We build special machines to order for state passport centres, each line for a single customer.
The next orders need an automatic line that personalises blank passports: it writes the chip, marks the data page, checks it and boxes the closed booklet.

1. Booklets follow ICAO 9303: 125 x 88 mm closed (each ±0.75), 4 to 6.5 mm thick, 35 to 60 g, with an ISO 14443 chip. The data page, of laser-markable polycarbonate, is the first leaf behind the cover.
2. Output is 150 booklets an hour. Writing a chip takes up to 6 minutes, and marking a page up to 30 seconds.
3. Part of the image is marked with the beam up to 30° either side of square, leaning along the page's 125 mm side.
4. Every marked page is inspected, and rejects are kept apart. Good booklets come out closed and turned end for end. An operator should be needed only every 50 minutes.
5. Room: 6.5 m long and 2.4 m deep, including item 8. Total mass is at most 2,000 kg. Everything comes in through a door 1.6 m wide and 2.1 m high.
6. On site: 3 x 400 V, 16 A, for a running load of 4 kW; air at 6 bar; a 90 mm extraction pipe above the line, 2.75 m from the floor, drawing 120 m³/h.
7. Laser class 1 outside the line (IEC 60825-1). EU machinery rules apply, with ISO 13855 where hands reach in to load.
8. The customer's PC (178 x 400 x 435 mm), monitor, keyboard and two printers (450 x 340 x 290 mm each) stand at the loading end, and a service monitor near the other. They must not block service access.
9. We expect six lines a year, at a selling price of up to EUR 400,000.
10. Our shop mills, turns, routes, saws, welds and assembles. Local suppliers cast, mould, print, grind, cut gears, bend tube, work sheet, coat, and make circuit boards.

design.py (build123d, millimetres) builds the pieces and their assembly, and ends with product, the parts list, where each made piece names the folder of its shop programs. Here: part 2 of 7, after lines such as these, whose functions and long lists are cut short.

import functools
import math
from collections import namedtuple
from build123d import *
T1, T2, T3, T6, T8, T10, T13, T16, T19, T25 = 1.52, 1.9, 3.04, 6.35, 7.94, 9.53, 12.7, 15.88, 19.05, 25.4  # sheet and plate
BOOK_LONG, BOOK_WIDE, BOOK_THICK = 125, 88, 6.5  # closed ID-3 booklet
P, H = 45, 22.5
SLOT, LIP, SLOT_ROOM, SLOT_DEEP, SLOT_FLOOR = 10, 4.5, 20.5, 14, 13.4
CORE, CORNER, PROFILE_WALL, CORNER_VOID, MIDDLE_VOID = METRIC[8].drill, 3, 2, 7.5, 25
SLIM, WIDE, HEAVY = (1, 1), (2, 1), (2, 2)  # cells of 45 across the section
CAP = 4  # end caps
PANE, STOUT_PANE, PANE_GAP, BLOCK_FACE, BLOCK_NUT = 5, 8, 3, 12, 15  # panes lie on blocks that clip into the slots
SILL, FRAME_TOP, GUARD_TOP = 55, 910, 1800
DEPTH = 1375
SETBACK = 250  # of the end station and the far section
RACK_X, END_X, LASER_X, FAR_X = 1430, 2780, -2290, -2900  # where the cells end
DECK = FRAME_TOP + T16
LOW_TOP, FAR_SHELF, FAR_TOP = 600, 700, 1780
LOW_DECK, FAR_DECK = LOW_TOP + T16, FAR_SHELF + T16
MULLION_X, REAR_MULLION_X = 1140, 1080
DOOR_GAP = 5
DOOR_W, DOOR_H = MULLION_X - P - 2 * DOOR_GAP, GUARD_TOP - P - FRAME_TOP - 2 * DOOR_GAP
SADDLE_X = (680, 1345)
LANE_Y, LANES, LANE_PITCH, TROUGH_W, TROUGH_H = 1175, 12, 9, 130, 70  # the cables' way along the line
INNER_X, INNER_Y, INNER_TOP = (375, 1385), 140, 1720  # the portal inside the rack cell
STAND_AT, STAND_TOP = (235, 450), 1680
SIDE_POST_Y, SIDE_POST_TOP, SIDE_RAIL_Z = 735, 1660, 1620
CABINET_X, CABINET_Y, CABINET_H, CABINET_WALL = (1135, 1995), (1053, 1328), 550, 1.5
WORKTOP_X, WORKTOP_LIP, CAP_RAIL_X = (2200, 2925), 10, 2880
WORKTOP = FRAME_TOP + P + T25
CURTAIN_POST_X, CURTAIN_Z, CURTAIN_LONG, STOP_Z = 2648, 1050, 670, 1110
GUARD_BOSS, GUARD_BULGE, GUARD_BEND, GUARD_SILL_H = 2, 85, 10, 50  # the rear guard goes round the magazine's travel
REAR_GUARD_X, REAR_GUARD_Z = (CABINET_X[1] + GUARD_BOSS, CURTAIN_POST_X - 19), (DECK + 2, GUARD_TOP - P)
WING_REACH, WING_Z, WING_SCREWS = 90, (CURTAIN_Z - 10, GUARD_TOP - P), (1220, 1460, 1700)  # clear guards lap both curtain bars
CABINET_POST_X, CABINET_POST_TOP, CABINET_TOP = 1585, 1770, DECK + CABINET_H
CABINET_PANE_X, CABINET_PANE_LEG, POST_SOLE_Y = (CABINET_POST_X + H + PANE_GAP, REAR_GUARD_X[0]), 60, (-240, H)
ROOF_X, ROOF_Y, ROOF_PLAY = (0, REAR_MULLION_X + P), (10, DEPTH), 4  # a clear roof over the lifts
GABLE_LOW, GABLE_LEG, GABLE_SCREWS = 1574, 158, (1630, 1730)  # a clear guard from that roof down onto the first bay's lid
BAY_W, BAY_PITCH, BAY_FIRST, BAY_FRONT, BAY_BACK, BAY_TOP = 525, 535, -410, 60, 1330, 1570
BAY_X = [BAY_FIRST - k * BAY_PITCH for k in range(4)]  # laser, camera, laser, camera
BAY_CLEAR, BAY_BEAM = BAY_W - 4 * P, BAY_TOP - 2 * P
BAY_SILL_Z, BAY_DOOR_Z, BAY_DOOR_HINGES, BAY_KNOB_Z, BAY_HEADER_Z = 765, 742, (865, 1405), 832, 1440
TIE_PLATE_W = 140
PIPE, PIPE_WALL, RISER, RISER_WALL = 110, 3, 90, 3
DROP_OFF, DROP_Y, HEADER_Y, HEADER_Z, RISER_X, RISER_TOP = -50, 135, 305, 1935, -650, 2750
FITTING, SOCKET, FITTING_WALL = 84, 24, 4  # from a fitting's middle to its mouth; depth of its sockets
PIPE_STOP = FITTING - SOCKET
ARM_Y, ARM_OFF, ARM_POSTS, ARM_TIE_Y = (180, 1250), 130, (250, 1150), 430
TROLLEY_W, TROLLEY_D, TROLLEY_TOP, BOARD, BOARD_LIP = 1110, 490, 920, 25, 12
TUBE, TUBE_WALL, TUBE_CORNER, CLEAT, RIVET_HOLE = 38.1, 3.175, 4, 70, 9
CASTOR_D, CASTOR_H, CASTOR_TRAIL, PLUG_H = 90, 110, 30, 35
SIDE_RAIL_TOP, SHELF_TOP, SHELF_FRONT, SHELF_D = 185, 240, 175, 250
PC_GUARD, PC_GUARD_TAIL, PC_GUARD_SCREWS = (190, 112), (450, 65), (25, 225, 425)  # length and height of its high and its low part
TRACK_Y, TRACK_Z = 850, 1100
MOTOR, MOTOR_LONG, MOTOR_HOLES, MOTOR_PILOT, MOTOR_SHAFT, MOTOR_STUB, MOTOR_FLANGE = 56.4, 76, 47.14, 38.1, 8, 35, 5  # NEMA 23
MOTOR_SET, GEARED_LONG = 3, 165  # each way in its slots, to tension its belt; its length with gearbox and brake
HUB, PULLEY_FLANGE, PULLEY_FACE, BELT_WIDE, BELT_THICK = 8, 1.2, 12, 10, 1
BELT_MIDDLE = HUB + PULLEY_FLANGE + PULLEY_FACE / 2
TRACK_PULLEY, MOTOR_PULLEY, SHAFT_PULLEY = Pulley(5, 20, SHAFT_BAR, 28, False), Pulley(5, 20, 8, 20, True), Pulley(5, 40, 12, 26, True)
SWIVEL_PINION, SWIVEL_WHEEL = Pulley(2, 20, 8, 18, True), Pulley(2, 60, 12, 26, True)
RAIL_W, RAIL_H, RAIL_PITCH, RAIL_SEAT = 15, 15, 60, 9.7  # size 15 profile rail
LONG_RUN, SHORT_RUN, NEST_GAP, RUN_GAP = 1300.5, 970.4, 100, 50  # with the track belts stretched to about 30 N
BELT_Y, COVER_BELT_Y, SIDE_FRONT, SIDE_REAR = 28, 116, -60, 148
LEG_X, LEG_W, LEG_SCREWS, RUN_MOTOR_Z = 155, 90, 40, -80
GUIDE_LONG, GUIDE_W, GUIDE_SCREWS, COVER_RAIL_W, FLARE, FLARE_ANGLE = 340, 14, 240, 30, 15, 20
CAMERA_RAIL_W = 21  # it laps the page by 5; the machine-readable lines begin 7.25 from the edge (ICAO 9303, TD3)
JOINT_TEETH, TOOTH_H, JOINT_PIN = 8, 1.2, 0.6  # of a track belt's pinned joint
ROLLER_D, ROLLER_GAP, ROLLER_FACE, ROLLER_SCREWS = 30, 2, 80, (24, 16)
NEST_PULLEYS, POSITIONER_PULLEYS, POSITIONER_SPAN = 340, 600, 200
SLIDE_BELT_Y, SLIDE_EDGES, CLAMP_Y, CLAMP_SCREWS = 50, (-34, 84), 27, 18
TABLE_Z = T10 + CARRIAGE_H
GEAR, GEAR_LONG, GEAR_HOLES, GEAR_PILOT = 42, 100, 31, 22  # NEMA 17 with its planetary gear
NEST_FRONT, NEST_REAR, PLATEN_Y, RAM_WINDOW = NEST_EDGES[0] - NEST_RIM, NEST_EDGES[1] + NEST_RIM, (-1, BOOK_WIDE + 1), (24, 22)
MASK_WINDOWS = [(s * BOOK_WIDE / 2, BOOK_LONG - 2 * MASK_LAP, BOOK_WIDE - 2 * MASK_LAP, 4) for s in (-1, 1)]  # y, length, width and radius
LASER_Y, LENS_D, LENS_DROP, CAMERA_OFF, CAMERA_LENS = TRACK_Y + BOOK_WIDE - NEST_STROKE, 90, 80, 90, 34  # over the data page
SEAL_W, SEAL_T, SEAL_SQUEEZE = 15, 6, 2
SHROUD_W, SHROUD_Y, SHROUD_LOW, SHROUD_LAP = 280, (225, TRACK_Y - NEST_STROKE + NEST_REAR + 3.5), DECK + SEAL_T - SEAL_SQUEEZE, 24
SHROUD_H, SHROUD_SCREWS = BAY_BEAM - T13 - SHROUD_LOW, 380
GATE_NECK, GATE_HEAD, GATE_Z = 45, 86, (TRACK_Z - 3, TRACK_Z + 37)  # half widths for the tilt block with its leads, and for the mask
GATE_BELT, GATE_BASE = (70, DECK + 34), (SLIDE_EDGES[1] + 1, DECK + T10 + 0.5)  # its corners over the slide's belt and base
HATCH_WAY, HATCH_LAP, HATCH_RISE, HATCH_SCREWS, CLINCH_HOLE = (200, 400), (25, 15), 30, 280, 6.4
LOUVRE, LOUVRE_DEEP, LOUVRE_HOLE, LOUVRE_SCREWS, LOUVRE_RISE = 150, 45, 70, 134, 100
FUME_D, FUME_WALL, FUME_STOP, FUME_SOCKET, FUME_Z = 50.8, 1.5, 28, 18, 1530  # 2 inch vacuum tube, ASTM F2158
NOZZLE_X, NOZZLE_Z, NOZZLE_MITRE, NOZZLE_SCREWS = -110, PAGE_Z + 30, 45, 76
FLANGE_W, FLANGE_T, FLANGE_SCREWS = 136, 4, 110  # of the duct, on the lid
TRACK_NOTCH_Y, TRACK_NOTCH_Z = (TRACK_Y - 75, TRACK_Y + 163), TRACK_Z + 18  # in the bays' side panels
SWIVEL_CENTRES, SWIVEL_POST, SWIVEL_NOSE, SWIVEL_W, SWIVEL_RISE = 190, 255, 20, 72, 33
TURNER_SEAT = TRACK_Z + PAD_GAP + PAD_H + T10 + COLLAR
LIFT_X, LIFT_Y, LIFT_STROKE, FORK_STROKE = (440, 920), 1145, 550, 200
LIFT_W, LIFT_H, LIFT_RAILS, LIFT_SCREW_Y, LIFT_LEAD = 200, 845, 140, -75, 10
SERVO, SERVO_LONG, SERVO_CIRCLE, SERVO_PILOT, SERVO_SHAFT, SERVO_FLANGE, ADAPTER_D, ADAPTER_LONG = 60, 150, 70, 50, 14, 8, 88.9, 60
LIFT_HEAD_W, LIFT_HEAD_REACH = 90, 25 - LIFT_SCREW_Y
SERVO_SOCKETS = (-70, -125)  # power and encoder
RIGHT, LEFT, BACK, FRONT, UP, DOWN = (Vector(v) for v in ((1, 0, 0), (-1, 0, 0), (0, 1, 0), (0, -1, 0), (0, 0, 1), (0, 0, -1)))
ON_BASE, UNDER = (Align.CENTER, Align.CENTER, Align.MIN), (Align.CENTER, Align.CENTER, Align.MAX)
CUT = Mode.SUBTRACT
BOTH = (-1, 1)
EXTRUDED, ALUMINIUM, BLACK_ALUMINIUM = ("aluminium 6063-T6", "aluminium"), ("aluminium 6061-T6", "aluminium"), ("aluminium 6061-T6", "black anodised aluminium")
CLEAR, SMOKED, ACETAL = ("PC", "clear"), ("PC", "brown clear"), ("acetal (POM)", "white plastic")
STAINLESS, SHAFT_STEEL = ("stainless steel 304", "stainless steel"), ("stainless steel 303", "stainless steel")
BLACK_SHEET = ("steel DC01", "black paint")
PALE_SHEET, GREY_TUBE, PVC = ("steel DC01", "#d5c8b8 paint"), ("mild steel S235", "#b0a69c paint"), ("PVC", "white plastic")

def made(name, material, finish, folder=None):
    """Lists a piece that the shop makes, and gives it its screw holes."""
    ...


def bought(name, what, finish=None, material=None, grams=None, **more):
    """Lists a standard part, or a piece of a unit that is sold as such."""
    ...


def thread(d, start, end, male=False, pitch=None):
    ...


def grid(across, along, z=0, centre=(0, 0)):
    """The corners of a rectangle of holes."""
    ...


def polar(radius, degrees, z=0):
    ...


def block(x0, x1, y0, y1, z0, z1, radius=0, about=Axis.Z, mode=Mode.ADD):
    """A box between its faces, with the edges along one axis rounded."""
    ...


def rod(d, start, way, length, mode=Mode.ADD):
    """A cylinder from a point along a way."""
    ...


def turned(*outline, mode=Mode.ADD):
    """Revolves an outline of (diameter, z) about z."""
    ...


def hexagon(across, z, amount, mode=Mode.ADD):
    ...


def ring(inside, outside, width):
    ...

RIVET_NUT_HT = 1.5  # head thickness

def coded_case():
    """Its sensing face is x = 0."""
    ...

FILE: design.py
@bought("Housing key", "coded actuator 40 x 30 x 18 for a non-contact safety switch", "black plastic", "PBT-GF30", 20)
def make_housing_key():
    return coded_case()


@bought("Door knob", "mushroom knob 80, M6 bush", "black plastic", "bakelite", 110, threads=[thread(6, (0, 0, 0), (0, 0, 18))])
def make_door_knob():
    with BuildPart() as knob:
        turned((6, 0), (44, 0), (40, 18), (76, 26), (80, 32), (76, 39), (50, 45), (0, 46), (0, 18), (6, 18))
    return knob.part


@bought("Cable saddle", "cable saddle for profile 45, M6", "#a09088 plastic", "PA6", 30)
def make_cable_saddle():
    with BuildPart() as saddle:
        block(-40, 60, -16, 16, 0, 7, 4)
        block(-40, 15, -16, 16, 0, 42, 10, Axis.Y)
        block(-28, 3, -16, 16, 7, 30, 5, Axis.Y, CUT)
    return saddle.part


@bought("Gusset", "die-cast gusset 90 for profile 45", "aluminium", "aluminium A380", 190)
def make_gusset():
    with BuildPart() as gusset:
        with BuildSketch(Plane.XZ):
            Polygon((0, 0), (0, -90), (7, -90), (90, -7), (90, 0), align=None)
        extrude(amount=20, both=True)
        block(7, 90, -15, 15, -90, -7, mode=CUT)
    return gusset.part


def pipe_elbow(d, wall, stop, socket):
    with BuildPart() as elbow:
        Sphere(d / 2 + 2)
        for way in (RIGHT, UP):
            rod(d + 3, (0, 0, 0), way, stop)
        for way in (RIGHT, UP):
            rod(d + 2 * FITTING_WALL, way * stop, way, socket)
        Sphere(d / 2 - wall + 1, mode=CUT)
        for way in (RIGHT, UP):
            rod(d - 2 * wall, (0, 0, 0), way, stop + socket, CUT)
            rod(d + 0.2, way * stop, way, socket, CUT)
    return elbow.part


@bought("Duct elbow", "PVC duct elbow 110, 90 degrees, two sockets", "white plastic", "PVC", 330)
def make_duct_elbow():
    return pipe_elbow(PIPE, PIPE_WALL, PIPE_STOP, SOCKET)


@bought("Fume elbow", "PVC elbow for 2 inch vacuum tube, 90 degrees, short, two sockets", "white plastic", "PVC", 60)
def make_fume_elbow():
    return pipe_elbow(FUME_D, FUME_WALL, FUME_STOP, FUME_SOCKET)


@bought("Duct tee", "PVC duct tee 110 with a branch of 90, three sockets", "white plastic", "PVC", 420)
def make_duct_tee():
    with BuildPart() as tee:
        rod(PIPE + 2 * FITTING_WALL, LEFT * FITTING, RIGHT, 2 * FITTING)
        rod(RISER + 2 * FITTING_WALL, (0, 0, 0), UP, FITTING)
        rod(PIPE - 2 * PIPE_WALL, LEFT * FITTING, RIGHT, 2 * FITTING, CUT)
        rod(RISER - 2 * RISER_WALL, (0, 0, 0), UP, FITTING, CUT)
        for d, way in ((PIPE, LEFT), (PIPE, RIGHT), (RISER, UP)):
            rod(d + 0.2, way * PIPE_STOP, way, SOCKET, CUT)
    return tee.part


@bought("Duct flange", "PVC duct wall flange 110", "white plastic", "PVC", 120)
def make_duct_flange():
    with BuildPart() as flange:
        block(-FLANGE_W / 2, FLANGE_W / 2, -FLANGE_W / 2, FLANGE_W / 2, 0, FLANGE_T, 12)
        rod(PIPE + 2 * FITTING_WALL, (0, 0, 0), UP, FLANGE_T + SOCKET)
        rod(PIPE + 0.2, (0, 0, FLANGE_T), UP, SOCKET, CUT)
        rod(PIPE - 2 * PIPE_WALL, (0, 0, 0), UP, FLANGE_T, CUT)
    return flange.part


CASTOR = "swivel castor 90 x 26, grey rubber, stem M12 x 25, 70 kg"


@bought("Castor fork", CASTOR, "zinc steel", "zinc steel", 220, threads=[thread(12, (0, 0, CASTOR_H), (0, 0, CASTOR_H + 25), male=True)])
def make_castor_fork():
    with BuildPart() as fork:
        with BuildSketch(Plane.XZ):
            Polygon((-20, CASTOR_H - 10), (CASTOR_TRAIL - 10, CASTOR_D / 2 - 6), (CASTOR_TRAIL + 9, CASTOR_D / 2 - 8), (CASTOR_TRAIL + 10, CASTOR_D / 2 + 8), (22, CASTOR_H - 10), align=None)
        extrude(amount=17.5, both=True)
        block(-30, 60, -15, 15, 0, CASTOR_H - 13, mode=CUT)
        turned((0, CASTOR_H - 10), (48, CASTOR_H - 10), (48, CASTOR_H - 3), (42, CASTOR_H), (12, CASTOR_H), (12, CASTOR_H + 25), (0, CASTOR_H + 25))
        rod(8, (CASTOR_TRAIL, -21, CASTOR_D / 2), BACK, 42)
    return fork.part


@bought("Castor wheel", CASTOR, "grey rubber", "rubber", 170)
def make_castor_wheel():
    axle = Vector(CASTOR_TRAIL, 0, CASTOR_D / 2)
    with BuildPart() as wheel:
        rod(CASTOR_D, axle + FRONT * 13, BACK, 26)
        fillet(wheel.edges().filter_by(GeomType.CIRCLE), 6)
        for way in (FRONT, BACK):
            rod(CASTOR_D - 26, axle + way * 9, way, 4, CUT)
        rod(20, axle + FRONT * 14.8, BACK, 29.6)
        rod(8.2, axle + FRONT * 15, BACK, 30, CUT)
    return wheel.part


@bought("Castor plug", "threaded tube plug for square tube 38.1, M12", "black plastic", "PA6-GF30", 70, threads=[thread(12, (0, 0, 0), (0, 0, 30))])
def make_castor_plug():
    half = TUBE / 2 - TUBE_WALL + 0.02
    with BuildPart() as plug:
        block(-21, 21, -21, 21, 0, PLUG_H, 4)
        block(-half, half, -half, half, PLUG_H, PLUG_H + 30, 2)
        rod(12, (0, 0, 0), UP, 30, CUT)
    return plug.part


# ---------------------------------------------------------------- frames: slotted profile
RACK_CLEAR, END_CLEAR, FAR_CLEAR, LASER_CLEAR = RACK_X - 3 * P, END_X - RACK_X - 3 * P, LASER_X - FAR_X - 2 * P, -LASER_X - 2 * P
ACROSS, SHORT_ACROSS, BAY_ACROSS = DEPTH - 2 * P, DEPTH - SETBACK - 2 * P, BAY_BACK - BAY_FRONT - 4 * P
LOWER_CLEAR, UPPER_CLEAR = FRAME_TOP - SILL - 4 * P, GUARD_TOP - P - FRAME_TOP
ARM_Z = HEADER_Z - PIPE / 2 - P
OUTPUT_DOOR_Z, OUTPUT_DOOR_W, OUTPUT_DOOR_H = FAR_SHELF - P + DOOR_GAP, SHORT_ACROSS - 2 * DOOR_GAP, FAR_TOP - P - FAR_SHELF - 2 * DOOR_GAP
FILLER_X, FILLER_H = (BAY_FIRST + BAY_W / 2, -P - 2), BAY_TOP - CAP - LOW_DECK
STRUTS = {  # section and length
    "Rack post": (SLIM, GUARD_TOP - P - SILL),
    "Rack wide post": (WIDE, GUARD_TOP - P - SILL),
    "Base wide post": (WIDE, FRAME_TOP - SILL),
    "Rack beam": (WIDE, RACK_CLEAR),
    "Rack sill": (WIDE, RACK_CLEAR),
    "Rack top rail": (SLIM, RACK_X + P),
    "Rack rear rail": (SLIM, REAR_MULLION_X + P),
    "Mullion": (SLIM, UPPER_CLEAR),
    "Cross rail": (SLIM, ACROSS),
    "Service cross rail": (SLIM, ACROSS),
    "Service rail": (SLIM, RACK_CLEAR),
    "Door stile": (SLIM, DOOR_H),
    "Door rail": (SLIM, DOOR_W - 2 * P),
    "Inner post": (SLIM, INNER_TOP - P - DECK),
    "Inner rail": (SLIM, INNER_X[1] - INNER_X[0] + P),
    "Camera stand": (WIDE, STAND_TOP - DECK),
    "Return rail": (SLIM, SETBACK - P),
    "Guard post": (SLIM, GUARD_TOP - P - SILL),
    "Base post": (SLIM, FRAME_TOP - SILL),
    "Corner post": (WIDE, FRAME_TOP - SILL),
    "Corner backing post": (SLIM, FRAME_TOP - SILL),
    "End beam": (WIDE, END_CLEAR),
    "End sill": (WIDE, END_CLEAR),
    "End wall beam": (WIDE, SHORT_ACROSS - P),
    "Short cross rail": (SLIM, SHORT_ACROSS),
    "Worktop rail": (SLIM, CAP_RAIL_X - WORKTOP_X[0]),
    "Curtain post": (SLIM, GUARD_TOP - WORKTOP),
    "Guard rail": (SLIM, CURTAIN_POST_X - H - RACK_X),
    "Side post": (SLIM, SIDE_POST_TOP - DECK),
    "Side rail": (SLIM, SIDE_POST_Y - H - SETBACK - P),
    "Low post": (SLIM, LOW_TOP - SILL),
    "Laser sill": (WIDE, LASER_CLEAR),
    "Ledge rail": (SLIM, LASER_CLEAR),
    "Leg rail": (SLIM, ACROSS),
    "Low leg": (SLIM, LOW_TOP - SILL - 3 * P),
    "Bay post": (HEAVY, BAY_BEAM - LOW_DECK),
    "Bay beam": (HEAVY, BAY_BACK - BAY_FRONT),
    "Bay bearer": (SLIM, BAY_ACROSS),
    "Bay sill": (SLIM, BAY_CLEAR),
    "Bay tie": (WIDE, BAY_CLEAR),
    "Duct post": (SLIM, ARM_Z - BAY_TOP - T3),
    "Duct arm": (SLIM, ARM_Y[1] - ARM_Y[0]),
    "Duct tie": (SLIM, BAY_PITCH - P),
    "Far post": (SLIM, FAR_TOP - SILL),
    "Far sill": (WIDE, FAR_CLEAR),
    "Far rail": (SLIM, FAR_CLEAR),
    "Output door stile": (SLIM, OUTPUT_DOOR_H),
    "Output door rail": (SLIM, OUTPUT_DOOR_W - 2 * P),
    "Filler post": (SLIM, FILLER_H),
    "Cabinet post": (SLIM, CABINET_POST_TOP - CABINET_TOP - T16),
    "Swivel post": (SLIM, TRACK_Z + SWIVEL_RISE + SWIVEL_W / 2 - DECK),
    "Turner post": (WIDE, TURNER_SEAT - DECK),
    "Lift post": (WIDE, LIFT_H),
}


def cores_of(cells):
    return grid(P * (cells[0] - 1), P * (cells[1] - 1))


@functools.cache
def profile_section(cells):
    """Slot 10 on every outer face of each cell, a core for M8 in each, and voids at the corners and between the cores."""
    nx, ny = cells
    floor, room, neck = H - SLOT_DEEP, SLOT_ROOM / 2, SLOT_ROOM / 2 - SLOT_FLOOR / 2
    half_slot = [(H + 1, SLOT / 2), (H - LIP, SLOT / 2), (H - LIP, room), (floor + neck, room), (floor, SLOT_FLOOR / 2)]
    web, skin = SLOT_DEEP - 5, H - PROFILE_WALL
    half_void = [(SLOT_DEEP, SLOT_FLOOR / 2), (web, SLOT_FLOOR / 2 + 5), (web, skin), (-web, skin), (-web, SLOT_FLOOR / 2 + 5), (-SLOT_DEEP, SLOT_FLOOR / 2)]
    with BuildSketch() as section:
        RectangleRounded(nx * P, ny * P, CORNER)
        for core in cores_of(cells):
            with Locations(core):
                Circle(CORE / 2, mode=CUT)
            for turn in (0, 90, 180, 270):
                outer = polar(1, turn).dot(core) > -1
                half = half_slot if outer else half_void
                with Locations(Location(core if outer else core + polar(H, turn), turn)):
                    Polygon(*half, *[(u, -v) for u, v in reversed(half)], align=None, mode=CUT)
        with GridLocations(nx * P - 2 * PROFILE_WALL - CORNER_VOID, ny * P - 2 * PROFILE_WALL - CORNER_VOID, 2, 2):
            RectangleRounded(CORNER_VOID, CORNER_VOID, 1, mode=CUT)
        if cells == HEAVY:
            Rectangle(MIDDLE_VOID, MIDDLE_VOID, mode=CUT)
    return section.sketch


def strut(name):
    cells, length = STRUTS[name]
    section = profile_section(cells)
    with BuildPart() as bar:
        extrude(section, amount=length)
    return bar.part


@made("Rack post", *EXTRUDED)
def make_rack_post():
    return strut("Rack post")


@made("Rack wide post", *EXTRUDED)
def make_rack_wide_post():
    return strut("Rack wide post")


@made("Base wide post", *EXTRUDED)
def make_base_wide_post():
    return strut("Base wide post")


@made("Rack beam", *EXTRUDED)
def make_rack_beam():
    return strut("Rack beam")


@made("Rack sill", *EXTRUDED)
def make_rack_sill():
    return strut("Rack sill")


@made("Rack top rail", *EXTRUDED)
def make_rack_top_rail():
    return strut("Rack top rail")


@made("Rack rear rail", *EXTRUDED)
def make_rack_rear_rail():
    return strut("Rack rear rail")


@made("Mullion", *EXTRUDED)
def make_mullion():
    return strut("Mullion")


@made("Cross rail", *EXTRUDED)
def make_cross_rail():
    return strut("Cross rail")


@made("Service cross rail", *EXTRUDED)
def make_service_cross_rail():
    return strut("Service cross rail")


@made("Service rail", *EXTRUDED)
def make_service_rail():
    return strut("Service rail")


@made("Door stile", *EXTRUDED)
def make_door_stile():
    return strut("Door stile")


@made("Door rail", *EXTRUDED)
def make_door_rail():
    return strut("Door rail")


@made("Inner post", *EXTRUDED)
def make_inner_post():
    return strut("Inner post")


@made("Inner rail", *EXTRUDED)
def make_inner_rail():
    return strut("Inner rail")


@made("Camera stand", *EXTRUDED)
def make_camera_stand():
    return strut("Camera stand")


@made("Return rail", *EXTRUDED)
def make_return_rail():
    return strut("Return rail")


@made("Guard post", *EXTRUDED)
def make_guard_post():
    return strut("Guard post")


@made("Base post", *EXTRUDED)
def make_base_post():
    return strut("Base post")


@made("Corner post", *EXTRUDED)
def make_corner_post():
    return strut("Corner post")


@made("Corner backing post", *EXTRUDED)
def make_corner_backing_post():
    return strut("Corner backing post")


@made("End beam", *EXTRUDED)
def make_end_beam():
    return strut("End beam")


@made("End sill", *EXTRUDED)
def make_end_sill():
    return strut("End sill")


@made("End wall beam", *EXTRUDED)
def make_end_wall_beam():
    return strut("End wall beam")


@made("Short cross rail", *EXTRUDED)
def make_short_cross_rail():
    return strut("Short cross rail")


@made("Worktop rail", *EXTRUDED)
def make_worktop_rail():
    return strut("Worktop rail")


@made("Curtain post", *EXTRUDED)
def make_curtain_post():
    return strut("Curtain post")


@made("Guard rail", *EXTRUDED)
def make_guard_rail():
    return strut("Guard rail")


@made("Side post", *EXTRUDED)
def make_side_post():
    return strut("Side post")


@made("Side rail", *EXTRUDED)
def make_side_rail():
    return strut("Side rail")


@made("Low post", *EXTRUDED)
def make_low_post():
    return strut("Low post")


@made("Laser sill", *EXTRUDED)
def make_laser_sill():
    return strut("Laser sill")


@made("Ledge rail", *EXTRUDED)
def make_ledge_rail():
    return strut("Ledge rail")


@made("Leg rail", *EXTRUDED)
def make_leg_rail():
    return strut("Leg rail")


@made("Low leg", *EXTRUDED)
def make_low_leg():
    return strut("Low leg")


@made("Bay post", *EXTRUDED)
def make_bay_post():
    return strut("Bay post")


@made("Bay beam", *EXTRUDED)
def make_bay_beam():
    return strut("Bay beam")


@made("Bay bearer", *EXTRUDED)
def make_bay_bearer():
    return strut("Bay bearer")


@made("Bay sill", *EXTRUDED)
def make_bay_sill():
    return strut("Bay sill")


@made("Bay tie", *EXTRUDED)
def make_bay_tie():
    return strut("Bay tie")


@made("Duct post", *EXTRUDED)
def make_duct_post():
    return strut("Duct post")


@made("Duct arm", *EXTRUDED)
def make_duct_arm():
    return strut("Duct arm")


@made("Duct tie", *EXTRUDED)
def make_duct_tie():
    return strut("Duct tie")


@made("Far post", *EXTRUDED)
def make_far_post():
    return strut("Far post")


@made("Far sill", *EXTRUDED)
def make_far_sill():
    return strut("Far sill")


@made("Far rail", *EXTRUDED)
def make_far_rail():
    return strut("Far rail")


@made("Output door stile", *EXTRUDED)
def make_output_door_stile():
    return strut("Output door stile")


@made("Output door rail", *EXTRUDED)
def make_output_door_rail():
    return strut("Output door rail")


@made("Filler post", *EXTRUDED)
def make_filler_post():
    return strut("Filler post")


@made("Cabinet post", *EXTRUDED)
def make_cabinet_post():
    return strut("Cabinet post")


@made("Swivel post", *EXTRUDED)
def make_swivel_post():
    return strut("Swivel post")


@made("Turner post", *EXTRUDED)
def make_turner_post():
    return strut("Turner post")


@made("Lift post", *EXTRUDED)
def make_lift_post():
    return strut("Lift post")


# ---------------------------------------------------------------- panes and panels
FAR_LOWER, FAR_UPPER = FAR_SHELF - SILL - 3 * P, FAR_TOP - P - FAR_SHELF
BAY_SIDE_GAP, BAY_SIDE_WINDOW, BAY_WINDOW_Y = 1, (330, 330), 450
BAY_BACK_Z, STEP_PANEL_Y, STEP_PANEL_Z = (LOW_DECK + 1, BAY_BEAM + 20), (BAY_FRONT + P, SETBACK + P), (LOW_DECK + 4, BAY_TOP)
PANES = {  # the opening's width and height, and the thickness
    "Rack lower pane": (RACK_CLEAR, LOWER_CLEAR, PANE),
    "Door pane": (DOOR_W - 2 * P, DOOR_H - 2 * P, PANE),
    "Narrow pane": (RACK_X - 3 * P - MULLION_X, UPPER_CLEAR, PANE),
    "Rack rear pane": (REAR_MULLION_X - P, UPPER_CLEAR, PANE),
    "Return pane": (SETBACK, GUARD_TOP - P - DECK, PANE),
    "Guard pane": (CURTAIN_POST_X - H - RACK_X - P, GUARD_TOP - P - WORKTOP, STOUT_PANE),
    "End wall pane": (SHORT_ACROSS - P, LOWER_CLEAR, PANE),
    "Laser base pane": (LASER_CLEAR / 2, LOW_TOP - SILL - 3 * P, PANE),
    "Bay window": (BAY_CLEAR, BAY_BEAM - LOW_DECK, PANE),  # on the camera bays only
    "Filler pane": (FILLER_X[1] - FILLER_X[0], FILLER_H, PANE),
    "Far lower pane": (FAR_CLEAR, FAR_LOWER, PANE),
    "Far upper pane": (FAR_CLEAR, FAR_UPPER, PANE),
    "Far end lower pane": (SHORT_ACROSS, FAR_LOWER - H, PANE),
    "Output door pane": (OUTPUT_DOOR_W - 2 * P, OUTPUT_DOOR_H - 2 * P, PANE),
    "Return panel": (SETBACK - P, LOWER_CLEAR, T2),
    "End panel": (END_CLEAR, LOWER_CLEAR, T2),
    "Bay side panel": (BAY_ACROSS, BAY_BEAM - DECK, T2),
}


def plate(width, height, thick, radius=3):
    with BuildPart() as flat:
        with BuildSketch():
            RectangleRounded(width, height, radius)
        extrude(amount=thick)
    return flat.part


def pane(name):
    width, height, thick = PANES[name]
    return plate(width - 2 * PANE_GAP, height - 2 * PANE_GAP, thick, 4)


@made("Rack lower pane", *SMOKED)
def make_rack_lower_pane():
    return pane("Rack lower pane")


@made("Door pane", *CLEAR)
def make_door_pane():
    return pane("Door pane")


@made("Narrow pane", *CLEAR)
def make_narrow_pane():
    return pane("Narrow pane")


@made("Rack rear pane", *CLEAR)
def make_rack_rear_pane():
    return pane("Rack rear pane")


@made("Return pane", *CLEAR)
def make_return_pane():
    return pane("Return pane")


@made("Guard pane", *CLEAR)
def make_guard_pane():
    """Beside the worktop it reaches down to the frame."""
    width, height, thick = PANES["Guard pane"]
    left, top = PANE_GAP - width / 2, height / 2 - PANE_GAP
    step, low = left + WORKTOP_X[0] - RACK_X - P - 2 * PANE_GAP, FRAME_TOP - WORKTOP - top
    with BuildPart() as guard:
        with BuildSketch() as outline:
            Polygon((left, low), (step, low), (step, -top), (-left, -top), (-left, top), (left, top), align=None)
            fillet(outline.vertices(), 6)
        extrude(amount=thick)
    return guard.part


@made("Curtain wing", *CLEAR)
def make_curtain_wing():
    # It closes the slot between the front post and its bar, and goes round the stop button
    low, top, step, heel = 0, WING_Z[1] - WING_Z[0], STOP_Z + 60 - WING_Z[0], PANE_GAP - H
    with BuildPart() as wing:
        with BuildSketch() as outline:
            Polygon((H, low), (WING_REACH, low), (WING_REACH, top), (heel, top), (heel, step), (H, step), align=None)
            fillet(outline.vertices(), 6)
        extrude(amount=STOUT_PANE)
    return wing.part


@made("Rack roof", *CLEAR)
def make_rack_roof():
    # The lifts' heads fill its two windows
    with BuildPart() as roof:
        block(*ROOF_X, *ROOF_Y, 0, STOUT_PANE, 6)
        block(SADDLE_X[0] - 45, SADDLE_X[0] + 65, 0, P - 2, 0, STOUT_PANE, 6, mode=CUT)
        for x in LIFT_X:
            half = LIFT_HEAD_W / 2 + ROOF_PLAY
            block(x - half, x + half, LIFT_Y - LIFT_HEAD_REACH - ROOF_PLAY, LIFT_Y + T13 + ROOF_PLAY, 0, STOUT_PANE, 6, mode=CUT)
    return roof.part


@made("End wall pane", *CLEAR)
def make_end_wall_pane():
    return pane("End wall pane")


@made("Laser base pane", *CLEAR)
def make_laser_base_pane():
    return pane("Laser base pane")


@made("Bay window", *SMOKED)
def make_bay_window():
    return pane("Bay window")


@made("Filler pane", *CLEAR)
def make_filler_pane():
    return pane("Filler pane")


@made("Far lower pane", *CLEAR)
def make_far_lower_pane():
    return pane("Far lower pane")


@made("Far upper pane", *CLEAR)
def make_far_upper_pane():
    return pane("Far upper pane")


@made("Far end lower pane", *CLEAR)
def make_far_end_lower_pane():
    return pane("Far end lower pane")


@made("Output door pane", *CLEAR)
def make_output_door_pane():
    return pane("Output door pane")


@made("Return panel", *PALE_SHEET)
def make_return_panel():
    return pane("Return panel")


@made("End panel", *STAINLESS)
def make_end_panel():
    return pane("End panel")


@made("Bay side panel", *PALE_SHEET)
def make_bay_side_panel():
    """It closes the side of a laser bay above the upper deck, but for a window and a notch over the track."""
    width, height, _ = PANES["Bay side panel"]
    middle_y, middle_z = (BAY_FRONT + BAY_BACK) / 2, (DECK + BAY_BEAM) / 2
    blank = plate(width - 2 * BAY_SIDE_GAP, height - 2 * BAY_SIDE_GAP, T2, 2)
    with BuildPart() as panel:
        add(blank)
        with BuildSketch():
            with Locations((BAY_WINDOW_Y - middle_y, 0)):
                RectangleRounded(*BAY_SIDE_WINDOW, 40)
        extrude(amount=T2, mode=CUT)
        block(*(y - middle_y for y in TRACK_NOTCH_Y), -height, TRACK_NOTCH_Z - middle_z, 0, T2, 2, mode=CUT)
    return panel.part


@made("Bay back panel", *PALE_SHEET)
def make_bay_back_panel():
    """It laps a laser bay's posts; the source comes out this way."""
    return plate(BAY_CLEAR + 2 * P, BAY_BACK_Z[1] - BAY_BACK_Z[0], T2)


@made("Step panel", *PALE_SHEET)
def make_step_panel():
    """Closes the step between the last bay and the far section."""
    return plate(STEP_PANEL_Y[1] - STEP_PANEL_Y[0], STEP_PANEL_Z[1] - STEP_PANEL_Z[0], T2)


@bought("Laser window", "laser safety window 370 x 370 x 5, OD 6+ at 1,064 nm, certified to IEC 60825-4, cut and drilled to order", "#2e2422 plastic", "PC", 820)
def make_laser_window():
    return plate(BAY_SIDE_WINDOW[0] + 40, BAY_SIDE_WINDOW[1] + 40, PANE, 8)


@made("Bay header", *ALUMINIUM)
def make_bay_header():
    half, dip = BAY_W / 2 - 10, BAY_CLEAR / 2
    with BuildPart() as header:
        with BuildSketch() as outline:
            Polygon((-half, 0), (-half, -28), (-dip, -28), (50 - dip, -62), (dip - 50, -62), (dip, -28), (half, -28), (half, 0), align=None)
            fillet(outline.vertices(), 3)
        extrude(amount=T3)
    return header.part


@made("Tie plate", *ALUMINIUM)
def make_tie_plate():
    return plate(TIE_PLATE_W, 2 * P, T6)


@made("Post sole", *ALUMINIUM)
def make_post_sole():
    # It spreads its post's load from wall to wall of the cabinet
    with BuildPart() as sole:
        block(-H, H, *POST_SOLE_Y, 0, T16, 3)
    return sole.part


def lid(duct):
    with BuildPart() as sheet:
        block(-BAY_W / 2, BAY_W / 2, BAY_FRONT, BAY_BACK, 0, T3, 3)
        if duct:
            rod(PIPE - 2 * PIPE_WALL, (DROP_OFF, DROP_Y, 0), UP, T3, CUT)
    return sheet.part


@made("Laser lid", *ALUMINIUM)
def make_laser_lid():
    return lid(True)


@made("Camera lid", *ALUMINIUM)
def make_camera_lid():
    return lid(False)


# ---------------------------------------------------------------- folded sheet
def hat(top, base, tall, ear, thick):
    """The middle line of a hat section that stands on z = 0."""
    half = [(base / 2 + ear, thick / 2), (base / 2, thick / 2), (top / 2, tall - thick / 2)]
    return [(-x, z) for x, z in half] + half[::-1]


def channel(width, legs, thick):
    """The middle line of a channel whose back is z = 0, and whose legs point down."""
    half = width / 2 - thick / 2
    return [(-half, -legs), (-half, -thick / 2), (half, -thick / 2), (half, -legs)]


def angle(width, leg, thick):
    """The middle line of an angle whose back is z = 0, and whose leg points down."""
    return [*channel(width, leg, thick)[:2], (width / 2, -thick / 2)]


def bulge(thick):
    """The middle line of the rear guard, seen from above: along the cabinet's side, behind the magazine, back to the curtain post and past its bar."""
    half, post = (REAR_GUARD_X[1] - REAR_GUARD_X[0] - thick) / 2, thick / 2 - GUARD_BULGE
    return [(-half, CABINET_Y[0] + 7 - DEPTH - GUARD_BULGE), (-half, -thick / 2), (half, -thick / 2), (half, post), (CURTAIN_POST_X + WING_REACH - sum(REAR_GUARD_X) / 2, post)]


def ski(flat, thick):
    """The middle line of a strip that lies on z = 0, with both ends turned up."""
    tip = polar(FLARE, FLARE_ANGLE)
    half = [(flat / 2, thick / 2), (flat / 2 + tip.X, thick / 2 + tip.Y)]
    return [(-x, z) for x, z in half[::-1]] + half


BAY_DOOR_ROOM, COVER_W, COVER_H, EAR = 4, 75, 120, 22  # more room at a laser door's free edge, which swings out
BAY_DOOR_W = BAY_CLEAR - 2 * DOOR_GAP - BAY_DOOR_ROOM
FOLDS = {  # thickness, length along y, and the middle line in x and z
    "Laser door": (T1, BAY_TOP - 2 - BAY_DOOR_Z, channel(BAY_DOOR_W, P, T1)),
    "Shroud side": (T1, SHROUD_Y[1] - SHROUD_Y[0], angle(SHROUD_H, SHROUD_LAP, T1)),
    "Shroud front": (T1, SHROUD_H, channel(SHROUD_W, SHROUD_LAP, T1)),
    "Shroud rear": (T1, SHROUD_H, channel(SHROUD_W, SHROUD_LAP, T1)),
    "Rear guard pane": (STOUT_PANE, REAR_GUARD_Z[1] - REAR_GUARD_Z[0], bulge(STOUT_PANE)),
    "Cabinet pane": (STOUT_PANE, CABINET_POST_TOP - CABINET_TOP - 2 * PANE_GAP, angle(CABINET_PANE_X[1] - CABINET_PANE_X[0], CABINET_PANE_LEG, STOUT_PANE)),
    "Gable pane": (STOUT_PANE, DEPTH, angle(GUARD_TOP + STOUT_PANE - GABLE_LOW, GABLE_LEG, STOUT_PANE)),
    "Guard sill": (T2, REAR_GUARD_X[1] - REAR_GUARD_X[0], angle(GUARD_BULGE, GUARD_SILL_H, T2)),
    "Source hood": (T1, 200, hat(140, 290, 120, EAR, T1)),
    "Magazine guard": (T1, COVER_H, channel(SHORT_ACROSS, COVER_W, T1)),
    "Trolley shelf": (T2, TROLLEY_W, hat(SHELF_D, SHELF_D, SHELF_TOP - SIDE_RAIL_TOP - RIVET_NUT_HT, EAR, T2)),
    "Cable trough": (T1, RACK_X - P, channel(TROUGH_W, TROUGH_H, T1)),
    "Cover rail": (T1, COVER_RAIL_W, ski(GUIDE_LONG - 2 * FLARE, T1)),
    "Camera rail": (T1, CAMERA_RAIL_W, ski(GUIDE_LONG - 2 * FLARE, T1)),
    "Page mask": (T1, NEST_REAR - NEST_FRONT, ski(BOOK_LONG + 12, T1)),
}
FOLD_RADIUS = 2  # inside, on all metal

SHROUD_GATE = ((-GATE_NECK, SHROUD_LOW), (-GATE_NECK, GATE_Z[0]), (-GATE_HEAD, GATE_Z[0]), (-GATE_HEAD, GATE_Z[1]), (GATE_HEAD, GATE_Z[1]), (GATE_HEAD, GATE_Z[0]),
               (GATE_NECK, GATE_Z[0]), (GATE_NECK, GATE_BELT[1]), GATE_BELT, (GATE_BELT[0], GATE_BASE[1]), GATE_BASE, (GATE_BASE[0], SHROUD_LOW))
GATE_OUTLINE = [(-x, z - SHROUD_LOW - SHROUD_H / 2) for x, z in SHROUD_GATE]  # seen from behind
HATCH_WINDOWS = [(HATCH_RISE, *HATCH_WAY, 10)]


def folded(name, radius=FOLD_RADIUS):
    thick, length, middle = FOLDS[name]
    points = [Vector(p) for p in middle]
    ways = [(b - a).normalized() for a, b in zip(points, points[1:])]
    lefts = [Vector(-w.Y, w.X) for w in ways]
    mitres = [lefts[0], *((a + b) / (1 + a.dot(b)) for a, b in zip(lefts, lefts[1:])), lefts[-1]]
    skins = {s: [p + m * s * thick / 2 for p, m in zip(points, mitres)] for s in BOTH}
    with BuildPart() as sheet:
        with BuildSketch(Plane.XZ) as section:
            Polygon(*skins[-1], *reversed(skins[1]), align=None)
            for k, (a, b) in enumerate(zip(ways, ways[1:]), 1):
                for s in BOTH:
                    inside = a.cross(b).Z * s > 0
                    fillet(section.vertices().sort_by_distance(skins[s][k])[0], radius if inside else radius + thick)
        extrude(amount=length / 2, both=True)
    return sheet.part


def folded_with_windows(name, z, windows):
    blank = folded(name)
    with BuildPart() as sheet:
        add(blank)
        with BuildSketch(Plane.XY.offset(z)):
            for y, *size in windows:
                with Locations((0, y)):
                    RectangleRounded(*size)
        extrude(amount=-FOLDS[name][0], mode=CUT)
    return sheet.part


@made("Cover rail", *STAINLESS)
def make_cover_rail():
    """Keeps the opened cover down."""
    return folded("Cover rail")


@made("Camera rail", *STAINLESS)
def make_camera_rail():
    """Keeps the engraved page down by its blank margin."""
    return folded("Camera rail")


@made("Page mask", *BLACK_SHEET)
def make_page_mask():
    """Both pages are pressed up against it, so that they lie in focus; the camera finds where."""
    return folded_with_windows("Page mask", T1, MASK_WINDOWS)


@made("Laser door", *STAINLESS)
def make_laser_door():
    return folded("Laser door")


@made("Shroud side", *BLACK_SHEET)
def make_shroud_side():
    return folded("Shroud side")


@made("Shroud front", *BLACK_SHEET)
def make_shroud_front():
    return folded_with_windows("Shroud front", 0, HATCH_WINDOWS)


@made("Shroud rear", *BLACK_SHEET)
def make_shroud_rear():
    """The nest comes in by its gate, and the shutter closes behind it."""
    blank = folded("Shroud rear")
    with BuildPart() as wall:
        add(blank)
        with BuildSketch():
            Polygon(*GATE_OUTLINE, align=None)
        extrude(amount=T1, dir=DOWN, mode=CUT)
    return wall.part


@made("Shroud hatch", *BLACK_SHEET)
def make_shroud_hatch():
    # It comes off through the bay's door, to wipe the lens and the camera
    blank = plate(*(way + 2 * lap for way, lap in zip(HATCH_WAY, HATCH_LAP)), T2, 6)
    with BuildPart() as hatch:
        add(blank)
        rod(LOUVRE_HOLE, (0, LOUVRE_RISE, 0), UP, T2, CUT)
    return hatch.part


@bought("Dark louvre", "light-tight air louvre 150 x 150 x 45, matt black, 2,400 mm2 free", "black paint", "aluminium 6061", 420,
        threads=[thread(4, p, p + UP * 10) for p in grid(LOUVRE_SCREWS, LOUVRE_SCREWS)])
def make_dark_louvre():
    half, room, gap, middle = LOUVRE / 2, 60, 20, LOUVRE_DEEP / 2
    with BuildPart() as louvre:
        block(-half, half, -half, half, 0, 3, 4)
        block(-room - 1.5, room + 1.5, -room - 1.5, room + 1.5, 0, LOUVRE_DEEP)
        for p in grid(LOUVRE_SCREWS, LOUVRE_SCREWS):
            rod(10, p, UP, 10)
            rod(4, p, UP, 10, CUT)
        block(-room, room, -room, room, 1.5, LOUVRE_DEEP - 1.5, mode=CUT)
        block(-room, room, -room, room - gap, middle - 0.5, middle + 0.5)  # the air goes round this baffle
        block(-room, room, -room, gap - room, middle + 1, LOUVRE_DEEP, mode=CUT)
        rod(LOUVRE_HOLE, (0, 0, 0), UP, 3, CUT)
    return louvre.part


@bought("Shroud seal", "self-adhesive black EPDM foam tape 15 x 6, 1.5 m", "black rubber", "foam", 20)
def make_shroud_seal():
    # The shroud's walls squeeze it by a third
    x, front, rear = (SHROUD_W + SEAL_W) / 2, SHROUD_Y[0] - (SEAL_W - T1) / 2, SHROUD_Y[1] + (SEAL_W - T1) / 2
    with BuildPart() as seal:
        block(-x, x, front, rear, 0, SEAL_T)
        block(SEAL_W - x, x - SEAL_W, front + SEAL_W, rear - SEAL_W, 0, SEAL_T, mode=CUT)
        block(*SLIDE_EDGES, rear - SEAL_W, rear, 0, SEAL_T, mode=CUT)  # it butts on the slide's base
    return seal.part


@made("Rear guard pane", *CLEAR)
def make_rear_guard_pane():
    return folded("Rear guard pane", GUARD_BEND)


@made("Cabinet pane", *CLEAR)
def make_cabinet_pane():
    return folded("Cabinet pane", GUARD_BEND)


@made("Gable pane", *CLEAR)
def make_gable_pane():
    return folded("Gable pane", GUARD_BEND)


@made("Guard sill", *PALE_SHEET)
def make_guard_sill():
    """Closes the rear guard from below."""
    return folded("Guard sill")


@made("Source hood", "steel DC01", "#2e2422 paint")
def make_source_hood():
    """Leads the laser source's cooling air in from the front."""
    return folded("Source hood")


@made("Magazine guard", "steel DC01", "#e8ded6 paint")
def make_magazine_guard():
    return folded("Magazine guard")


@made("Trolley shelf", "steel DC01", "#c4bab0 paint")
def make_trolley_shelf():
    return folded("Trolley shelf")


@made("Cable trough", "galvanised steel DX51D", "zinc steel")
def make_cable_trough():
    return folded("Cable trough")


@made("PC guard", "steel DC01", "#e8ded6 paint")
def make_pc_guard():
    """Keeps the PC from sliding off the trolley."""
    (step, high), (end, low) = PC_GUARD, PC_GUARD_TAIL
    with BuildPart() as guard:
        with BuildSketch() as outline:
            Polygon((0, 0), (end, 0), (end, low), (step, low), (step, high), (0, high), align=None)
            fillet(outline.vertices(), 3)
        extrude(amount=T2)
    return guard.part


# ---------------------------------------------------------------- ducts
FUME_RUN, COLLECTOR_STOP = Vector(NOZZLE_X - DROP_OFF, LASER_Y - DROP_Y), PIPE / 2 + 5  # from the collector under the lid to the nozzle
PIPES = {  # diameter, wall and length
    "Fume pipe": (FUME_D, FUME_WALL, round(FUME_RUN.length - COLLECTOR_STOP - FUME_STOP - 0.5)),
    "Duct drop": (PIPE, PIPE_WALL, HEADER_Z - PIPE_STOP - BAY_TOP - T3 - FLANGE_T),
    "Duct nipple": (PIPE, PIPE_WALL, HEADER_Y - DROP_Y - 2 * PIPE_STOP),
    "Duct header": (PIPE, PIPE_WALL, RISER_X - BAY_X[2] - DROP_OFF - 2 * PIPE_STOP),
    "Duct link": (PIPE, PIPE_WALL, BAY_X[0] + DROP_OFF - RISER_X - 2 * PIPE_STOP),
    "Duct riser": (RISER, RISER_WALL, RISER_TOP - HEADER_Z - PIPE_STOP),
}


def pipe(name):
    d, wall, length = PIPES[name]
    return ring(d - 2 * wall, d, length)


@made("Duct drop", *PVC)
def make_duct_drop():
    return pipe("Duct drop")


@made("Duct nipple", *PVC)
def make_duct_nipple():
    return pipe("Duct nipple")


@made("Duct header", *PVC)
def make_duct_header():
    return pipe("Duct header")


@made("Duct link", *PVC)
def make_duct_link():
    return pipe("Duct link")


@made("Duct riser", *PVC)
def make_duct_riser():
    return pipe("Duct riser")


@made("Fume pipe", *PVC)
def make_fume_pipe():
    return pipe("Fume pipe")


@made("Fume nozzle", *STAINLESS)
def make_fume_nozzle():
    # Its slanted mouth faces the page; 60 m3/h pass it at 9 m/s and change the shroud's air every 5 s
    with BuildPart() as nozzle:
        top, inside = FUME_Z - FUME_STOP - NOZZLE_Z, FUME_D - 2 * FUME_WALL
        turned((inside, -FUME_D), (FUME_D, -FUME_D), (FUME_D, top), (inside, top))
        split(bisect_by=Plane.XY.rotated((0, -NOZZLE_MITRE, 0)))
    return nozzle.part


@made("Nozzle flange", *STAINLESS)
def make_nozzle_flange():
    blank = plate(FUME_D + 17.2, NOZZLE_SCREWS + 18, T3, 6)
    with BuildPart() as flange:
        add(blank)
        rod(FUME_D + 0.2, (0, 0, 0), UP, T3, CUT)
    return flange.part


@made("Fume collector", "PA12", "black plastic")
def make_fume_collector():
    # It caps the duct under the lid, so that the duct draws through the nozzle alone
    axis, way = DOWN * (BAY_TOP - FUME_Z), FUME_RUN.normalized()
    deep = BAY_TOP - FUME_Z + FUME_D / 2 + 2 * PIPE_WALL
    with BuildPart() as collector:
        block(-FLANGE_W / 2, FLANGE_W / 2, -FLANGE_W / 2, FLANGE_W / 2, -FLANGE_T, 0, 12)
        rod(PIPE, (0, 0, 0), DOWN, deep)
        rod(FUME_D + 2 * PIPE_WALL, axis, way, COLLECTOR_STOP + FUME_SOCKET)
        rod(PIPE - 2 * PIPE_WALL, (0, 0, 0), DOWN, deep - PIPE_WALL, CUT)
        rod(FUME_D - 2 * FUME_WALL, axis, way, COLLECTOR_STOP, CUT)
        rod(FUME_D + 0.3, axis + way * COLLECTOR_STOP, way, FUME_SOCKET, CUT)
    return collector.part


# ---------------------------------------------------------------- trolleys
LEG_BOTTOM, LEG_TOP = CASTOR_H + PLUG_H, TROLLEY_TOP - BOARD - TUBE_WALL
TUBES = {"Trolley leg": LEG_TOP - LEG_BOTTOM, "Trolley rung": TROLLEY_D - 2 * TUBE, "Trolley top rung": TROLLEY_D - 2 * TUBE, "Trolley cleat": CLEAT}


def square_tube(name):
    with BuildPart() as tube:
        with BuildSketch():
            RectangleRounded(TUBE, TUBE, TUBE_CORNER)
            RectangleRounded(TUBE - 2 * TUBE_WALL, TUBE - 2 * TUBE_WALL, TUBE_CORNER - TUBE_WALL, mode=CUT)
        extrude(amount=TUBES[name])
    return tube.part


@made("Trolley leg", *GREY_TUBE)
def make_trolley_leg():
    return square_tube("Trolley leg")


@made("Trolley rung", *GREY_TUBE)
def make_trolley_rung():
    return square_tube("Trolley rung")


@made("Trolley top rung", *GREY_TUBE)
def make_trolley_top_rung():
    return square_tube("Trolley top rung")


@made("Trolley cleat", *GREY_TUBE)
def make_trolley_cleat():
    return square_tube("Trolley cleat")


@made("Trolley apron", *GREY_TUBE)
def make_trolley_apron():
    with BuildPart() as angle:
        block(0, TUBE, 0, TUBE, 0, TROLLEY_W)
        block(TUBE_WALL, TUBE, TUBE_WALL, TUBE, 0, TROLLEY_W, mode=CUT)
    return angle.part


@made("Trolley top", "plywood", "white paint")
def make_trolley_top():
    return plate(TROLLEY_W + 2 * BOARD_LIP, TROLLEY_D + 2 * BOARD_LIP, BOARD, 5)


# ---------------------------------------------------------------- drive parts
STEPPER = "closed-loop stepper motor NEMA 23, 56 x 76 with encoder, D shaft 8 x 35, 1.2 N m, 48 V 2.8 A"
GEARED_STEPPER = "closed-loop stepper motor NEMA 23, 1.2 N m, with planetary gearbox 4:1 and spring brake 1.2 N m 24 V, D shaft 8 x 35, 48 V 2.8 A"
GEAR_MOTOR = "stepper motor NEMA 17, 42 x 40 with encoder and low-backlash planetary gearbox 30:1, D shaft 8 x 35, 8 N m, 48 V 1.7 A"
SERVO_MOTOR = "AC servo motor 400 W, 1.3 N m, 3000 rpm, flange 60, absolute encoder, spring brake 1.3 N m"
FLAT = MOTOR_SHAFT / 2 - 0.5


def d_shaft():
    with BuildPart() as shaft:
        turned((0, -19.9), (MOTOR_SHAFT, -19.9), (MOTOR_SHAFT, MOTOR_STUB - 0.5), (MOTOR_SHAFT - 1, MOTOR_STUB), (0, MOTOR_STUB))
        block(FLAT, 5, -5, 5, 10, MOTOR_STUB, mode=CUT)
    return shaft.part


def stepper_case(long):
    half = MOTOR / 2
    with BuildPart() as case:
        block(-half, half, -half, half, -long, 0, 4)
        for p in grid(MOTOR_HOLES, MOTOR_HOLES):  # room for the screw heads
            with Locations((p.X * 1.2, p.Y * 1.2, -MOTOR_FLANGE)):
                Box(19.5, 19.5, long, align=UNDER, mode=CUT)
        rod(MOTOR_PILOT, (0, 0, 0), UP, 1.6)
        rod(MOTOR_SHAFT + 0.1, (0, 0, -20), UP, 22, CUT)
        rod(14, (0, 0, -long), DOWN, 8)  # keyed socket
    return case.part


@bought("Stepper case", STEPPER, "black paint", "electrical steel", 980)
def make_stepper_case():
    return stepper_case(MOTOR_LONG)


@bought("Stepper rotor", STEPPER, "bright steel", "steel", 21)
def make_stepper_rotor():
    return d_shaft()


@bought("Geared stepper case", GEARED_STEPPER, "black paint", "electrical steel", 2200)
def make_geared_stepper_case():
    return stepper_case(GEARED_LONG)


@bought("Geared stepper output", GEARED_STEPPER, "bright steel", "steel", 21)
def make_geared_stepper_output():
    return d_shaft()


@bought("Tilt motor case", GEAR_MOTOR, "black paint", "steel", 680, threads=[thread(3, p, p + DOWN * 8) for p in grid(GEAR_HOLES, GEAR_HOLES)])
def make_tilt_motor_case():
    half = GEAR / 2
    with BuildPart() as case:
        block(-half, half, -half, half, -10, 0, 4)
        rod(GEAR, (0, 0, 0), DOWN, 45)
        block(-half, half, -half, half, -GEAR_LONG, -45, 4)
        rod(GEAR_PILOT, (0, 0, 0), UP, 2)
        rod(MOTOR_SHAFT + 0.1, (0, 0, -20), UP, 22, CUT)
        for p in grid(GEAR_HOLES, GEAR_HOLES):
            rod(3, p, DOWN, 8, CUT)
    return case.part


@bought("Tilt motor output", GEAR_MOTOR, "bright steel", "steel", 21)
def make_tilt_motor_output():
    return d_shaft()


@bought("Servo case", SERVO_MOTOR, "black paint", "electrical steel", 1730)
def make_servo_case():
    half = SERVO / 2
    with BuildPart() as case:
        block(-half, half, -half, half, -SERVO_LONG, 0, 5)
        with PolarLocations(SERVO_CIRCLE / 2 + 5, 4, 45):
            with Locations((0, 0, -SERVO_FLANGE)):
                Box(20, 30, SERVO_LONG, align=UNDER, mode=CUT)
        rod(SERVO_PILOT, (0, 0, 0), UP, 3)
        rod(SERVO_SHAFT + 0.1, (0, 0, -30), UP, 33, CUT)
        for z in SERVO_SOCKETS:
            rod(18, (0, half, z), BACK, 12)
    return case.part


@bought("Servo rotor", SERVO_MOTOR, "bright steel", "steel", 72)
def make_servo_rotor():
    with BuildPart() as rotor:
        turned((0, -29.9), (SERVO_SHAFT, -29.9), (SERVO_SHAFT, 29.5), (SERVO_SHAFT - 1, 30), (0, 30))
    return rotor.part


@bought("Coupling", "bellows clamp coupling 32 x 32, bores 10 and 14, 5 N m", "aluminium", "aluminium 6061", 55)
def make_coupling():
    with BuildPart() as coupling:
        turned((SERVO_SHAFT, 0), (32, 0), (32, 11), (27, 11), (27, 21), (32, 21), (32, 32), (10, 32), (10, 18), (SERVO_SHAFT, 18))
    return coupling.part


def pitch_radius(size):
    return size.pitch * size.teeth / (2 * math.pi)


def tip_radius(size):
    return pitch_radius(size) - (0.42 if size.pitch == 5 else 0.25)


def pulley(size):
    """Its hub, with one set screw along x, stands on z = 0."""
    tip, deep, start = tip_radius(size), 0.38 * size.pitch, HUB + PULLEY_FLANGE * size.flanged
    with BuildPart() as wheel:
        rod(size.hub, (0, 0, 0), UP, HUB)
        with BuildSketch(Plane.XY.offset(start)):
            Circle(tip)
            with PolarLocations(tip, size.teeth):
                Polygon((0.2, 0.33 * size.pitch), (-deep, 0.18 * size.pitch), (-deep, -0.18 * size.pitch), (0.2, -0.33 * size.pitch), align=None, mode=CUT)
        extrude(amount=PULLEY_FACE)
        for z in (HUB, start + PULLEY_FACE) if size.flanged else ():
            rod(round(2 * tip + 4.5), (0, 0, z), UP, PULLEY_FLANGE)
        rod(size.bore, (0, 0, 0), UP, 30, CUT)
        rod(4, (0, 0, HUB / 2), RIGHT, size.hub, CUT)
    return wheel.part


def pulley_entry(size, grams):
    what = f"timing pulley {'T5' if size.pitch == 5 else 'GT2'}, {size.teeth} teeth, 10 mm belt, hub {size.hub} x {HUB}, bore {size.bore:g}" + ("" if size.flanged else ", no flanges")
    return dict(what=what, finish="aluminium", material="aluminium 6061", grams=grams, threads=[thread(4, (size.bore / 2, 0, HUB / 2), (size.hub / 2, 0, HUB / 2))])


@bought("Track pulley", **pulley_entry(TRACK_PULLEY, 26))
def make_track_pulley():
    return pulley(TRACK_PULLEY)


@bought("Motor pulley", **pulley_entry(MOTOR_PULLEY, 33))
def make_motor_pulley():
    return pulley(MOTOR_PULLEY)


@bought("Shaft pulley", **pulley_entry(SHAFT_PULLEY, 125))
def make_shaft_pulley():
    return pulley(SHAFT_PULLEY)


@bought("Swivel pinion", **pulley_entry(SWIVEL_PINION, 8))
def make_swivel_pinion():
    return pulley(SWIVEL_PINION)


@bought("Swivel wheel", **pulley_entry(SWIVEL_WHEEL, 50))
def make_swivel_wheel():
    return pulley(SWIVEL_WHEEL)


IDLER = "idler pulley T5, 20 teeth, on two ball bearings and a stud M8"


@bought("Idler stud", IDLER, "bright steel", "steel", 30, threads=[thread(8, (0, 0, 0), (0, 0, -9), male=True)])
def make_idler_stud():
    top = HUB + 2 * PULLEY_FLANGE + PULLEY_FACE + 1.1
    with BuildPart() as stud:
        turned((0, -9), (8, -9), (8, 0), (10, 0), (10, top), (14, top), (14, top + 2), (0, top + 2))
        hexagon(14, 0, HUB + 0.9)
    return stud.part


@bought("Idler wheel", IDLER, "aluminium", "aluminium 6061", 35)
def make_idler_wheel():
    tip, z = 2 * tip_radius(MOTOR_PULLEY), [HUB + 1 + k for k in (0, PULLEY_FLANGE, PULLEY_FLANGE + PULLEY_FACE, 2 * PULLEY_FLANGE + PULLEY_FACE)]
    with BuildPart() as wheel:
        turned((10.05, z[0]), (35, z[0]), (35, z[1]), (tip, z[1]), (tip, z[2]), (35, z[2]), (35, z[3]), (10.05, z[3]))
    return wheel.part


ROLLER, ROLLER_REACH = "foam pressure roller 30 x 80, on two ball bearings and a stud M8", T13 - SIDE_FRONT


@bought("Roller stud", ROLLER, "bright steel", "steel", 75, threads=[thread(8, (0, 0, 0), (0, 0, -9), male=True)])
def make_roller_stud():
    low, top = ROLLER_REACH - ROLLER_FACE / 2 - 0.1, ROLLER_REACH + ROLLER_FACE / 2 + 0.1
    with BuildPart() as stud:
        turned((0, -9), (8, -9), (8, 0), (12, 0), (12, low), (10, low), (10, top), (14, top), (14, top + 2), (0, top + 2))
        hexagon(14, 0, HUB)
    return stud.part


@bought("Foam roller", ROLLER, "grey rubber", "foam", 30)
def make_foam_roller():
    with BuildPart() as roller:
        rod(ROLLER_D, (0, 0, ROLLER_REACH - ROLLER_FACE / 2), UP, ROLLER_FACE)
        rod(10.05, (0, 0, 0), UP, 2 * ROLLER_REACH, CUT)
    return roller.part


def belt(first, second, centres):
    # An endless belt's body on two pulleys, along x, without its teeth
    def loop(grow):
        a, b = tip_radius(first) + grow, tip_radius(second) + grow
        lean = math.degrees(math.acos((a - b) / centres))
        far = Vector(centres, 0)
        return Wire([Edge.make_three_point_arc(polar(a, lean), (-a, 0), polar(a, -lean)), Edge.make_line(polar(a, -lean), far + polar(b, -lean)),
                     Edge.make_three_point_arc(far + polar(b, -lean), (centres + b, 0), far + polar(b, lean)), Edge.make_line(far + polar(b, lean), polar(a, lean))])
    with BuildPart() as band:
        extrude(Face(loop(BELT_THICK), [loop(0)]), amount=BELT_WIDE / 2, both=True)
    return band.part


RUN_DRIVE_CENTRES = math.hypot(LEG_X, RUN_MOTOR_Z)


def track_belt(run):
    """Its ends are fingered and pinned through their teeth: the old belt draws the new one in, and it is closed on top of the bed."""
    body, root = belt(TRACK_PULLEY, TRACK_PULLEY, run), tip_radius(TRACK_PULLEY)
    with BuildPart() as band:
        add(body)
        with BuildSketch():
            with Locations((run / 2, root - TOOTH_H / 2)):
                with GridLocations(TRACK_PULLEY.pitch, 0, JOINT_TEETH, 1):
                    Trapezoid(2.65, TOOTH_H, 70, rotation=180)
                    Circle(JOINT_PIN / 2, mode=CUT)
        extrude(amount=BELT_WIDE / 2, both=True)
    return band.part


@bought("Long track belt", "timing belt T5, 10 wide, 2700 long, with grip coat and a pin joint, 120 N", "green rubber", "rubber", 65, flexible=True)
def make_long_track_belt():
    return track_belt(LONG_RUN)


@bought("Short track belt", "timing belt T5, 10 wide, 2040 long, with grip coat and a pin joint, 120 N", "green rubber", "rubber", 49, flexible=True)
def make_short_track_belt():
    return track_belt(SHORT_RUN)


@bought("Conveyor drive belt", "timing belt T5, 10 wide, endless, 500 long", "black rubber", "rubber", 12, flexible=True)
def make_conveyor_drive_belt():
    return belt(SHAFT_PULLEY, MOTOR_PULLEY, RUN_DRIVE_CENTRES)


@bought("Nest belt", "timing belt T5, 10 wide, endless, 780 long", "black rubber", "rubber", 19, flexible=True)
def make_nest_belt():
    return belt(MOTOR_PULLEY, MOTOR_PULLEY, NEST_PULLEYS)


@bought("Positioner belt", "timing belt T5, 10 wide, endless, 1300 long", "black rubber", "rubber", 31, flexible=True)
def make_positioner_belt():
    return belt(MOTOR_PULLEY, MOTOR_PULLEY, POSITIONER_PULLEYS)


@bought("Swivel belt", "timing belt GT2, 10 wide, endless, 460 long", "black rubber", "rubber", 7, flexible=True)
def make_swivel_belt():
    return belt(SWIVEL_WHEEL, SWIVEL_PINION, SWIVEL_CENTRES)


@bought("Belt clamp", "toothed belt clamp T5 x 10, two threads M4", "aluminium", "aluminium 6061", 25,
        threads=[thread(4, p, p + DOWN * 12) for p in grid(CLAMP_SCREWS, 0, TABLE_Z, (0, CLAMP_Y))])
def make_belt_clamp():
    run, top = SLIDE_BELT_Y - tip_radius(MOTOR_PULLEY), T10 + 1 + BELT_MIDDLE + BELT_WIDE / 2
    with BuildPart() as clamp:
        block(-15, 15, CLAMP_Y - 6, run + 5, top - BELT_WIDE - 1, TABLE_Z)
        block(-15, 15, run - BELT_THICK, run, 0, top + 0.2, mode=CUT)
        for p in grid(CLAMP_SCREWS, 0, TABLE_Z, (0, CLAMP_Y)):
            rod(4, p, DOWN, 12, CUT)
    return clamp.part


def rail_bar(length, play=0.0):
    w, waist = RAIL_W / 2 + play, 5.5 + play
    half = [(w, -play), (w, 6.7), (waist, 8.7), (waist, 10.2), (w, 12), (w, RAIL_H + play)]
    with BuildPart() as bar:
        with BuildSketch(Plane.YZ):
            Polygon(*half, *[(-y, z) for y, z in reversed(half)], align=None)
        extrude(amount=length / 2, both=True)
    return bar.part
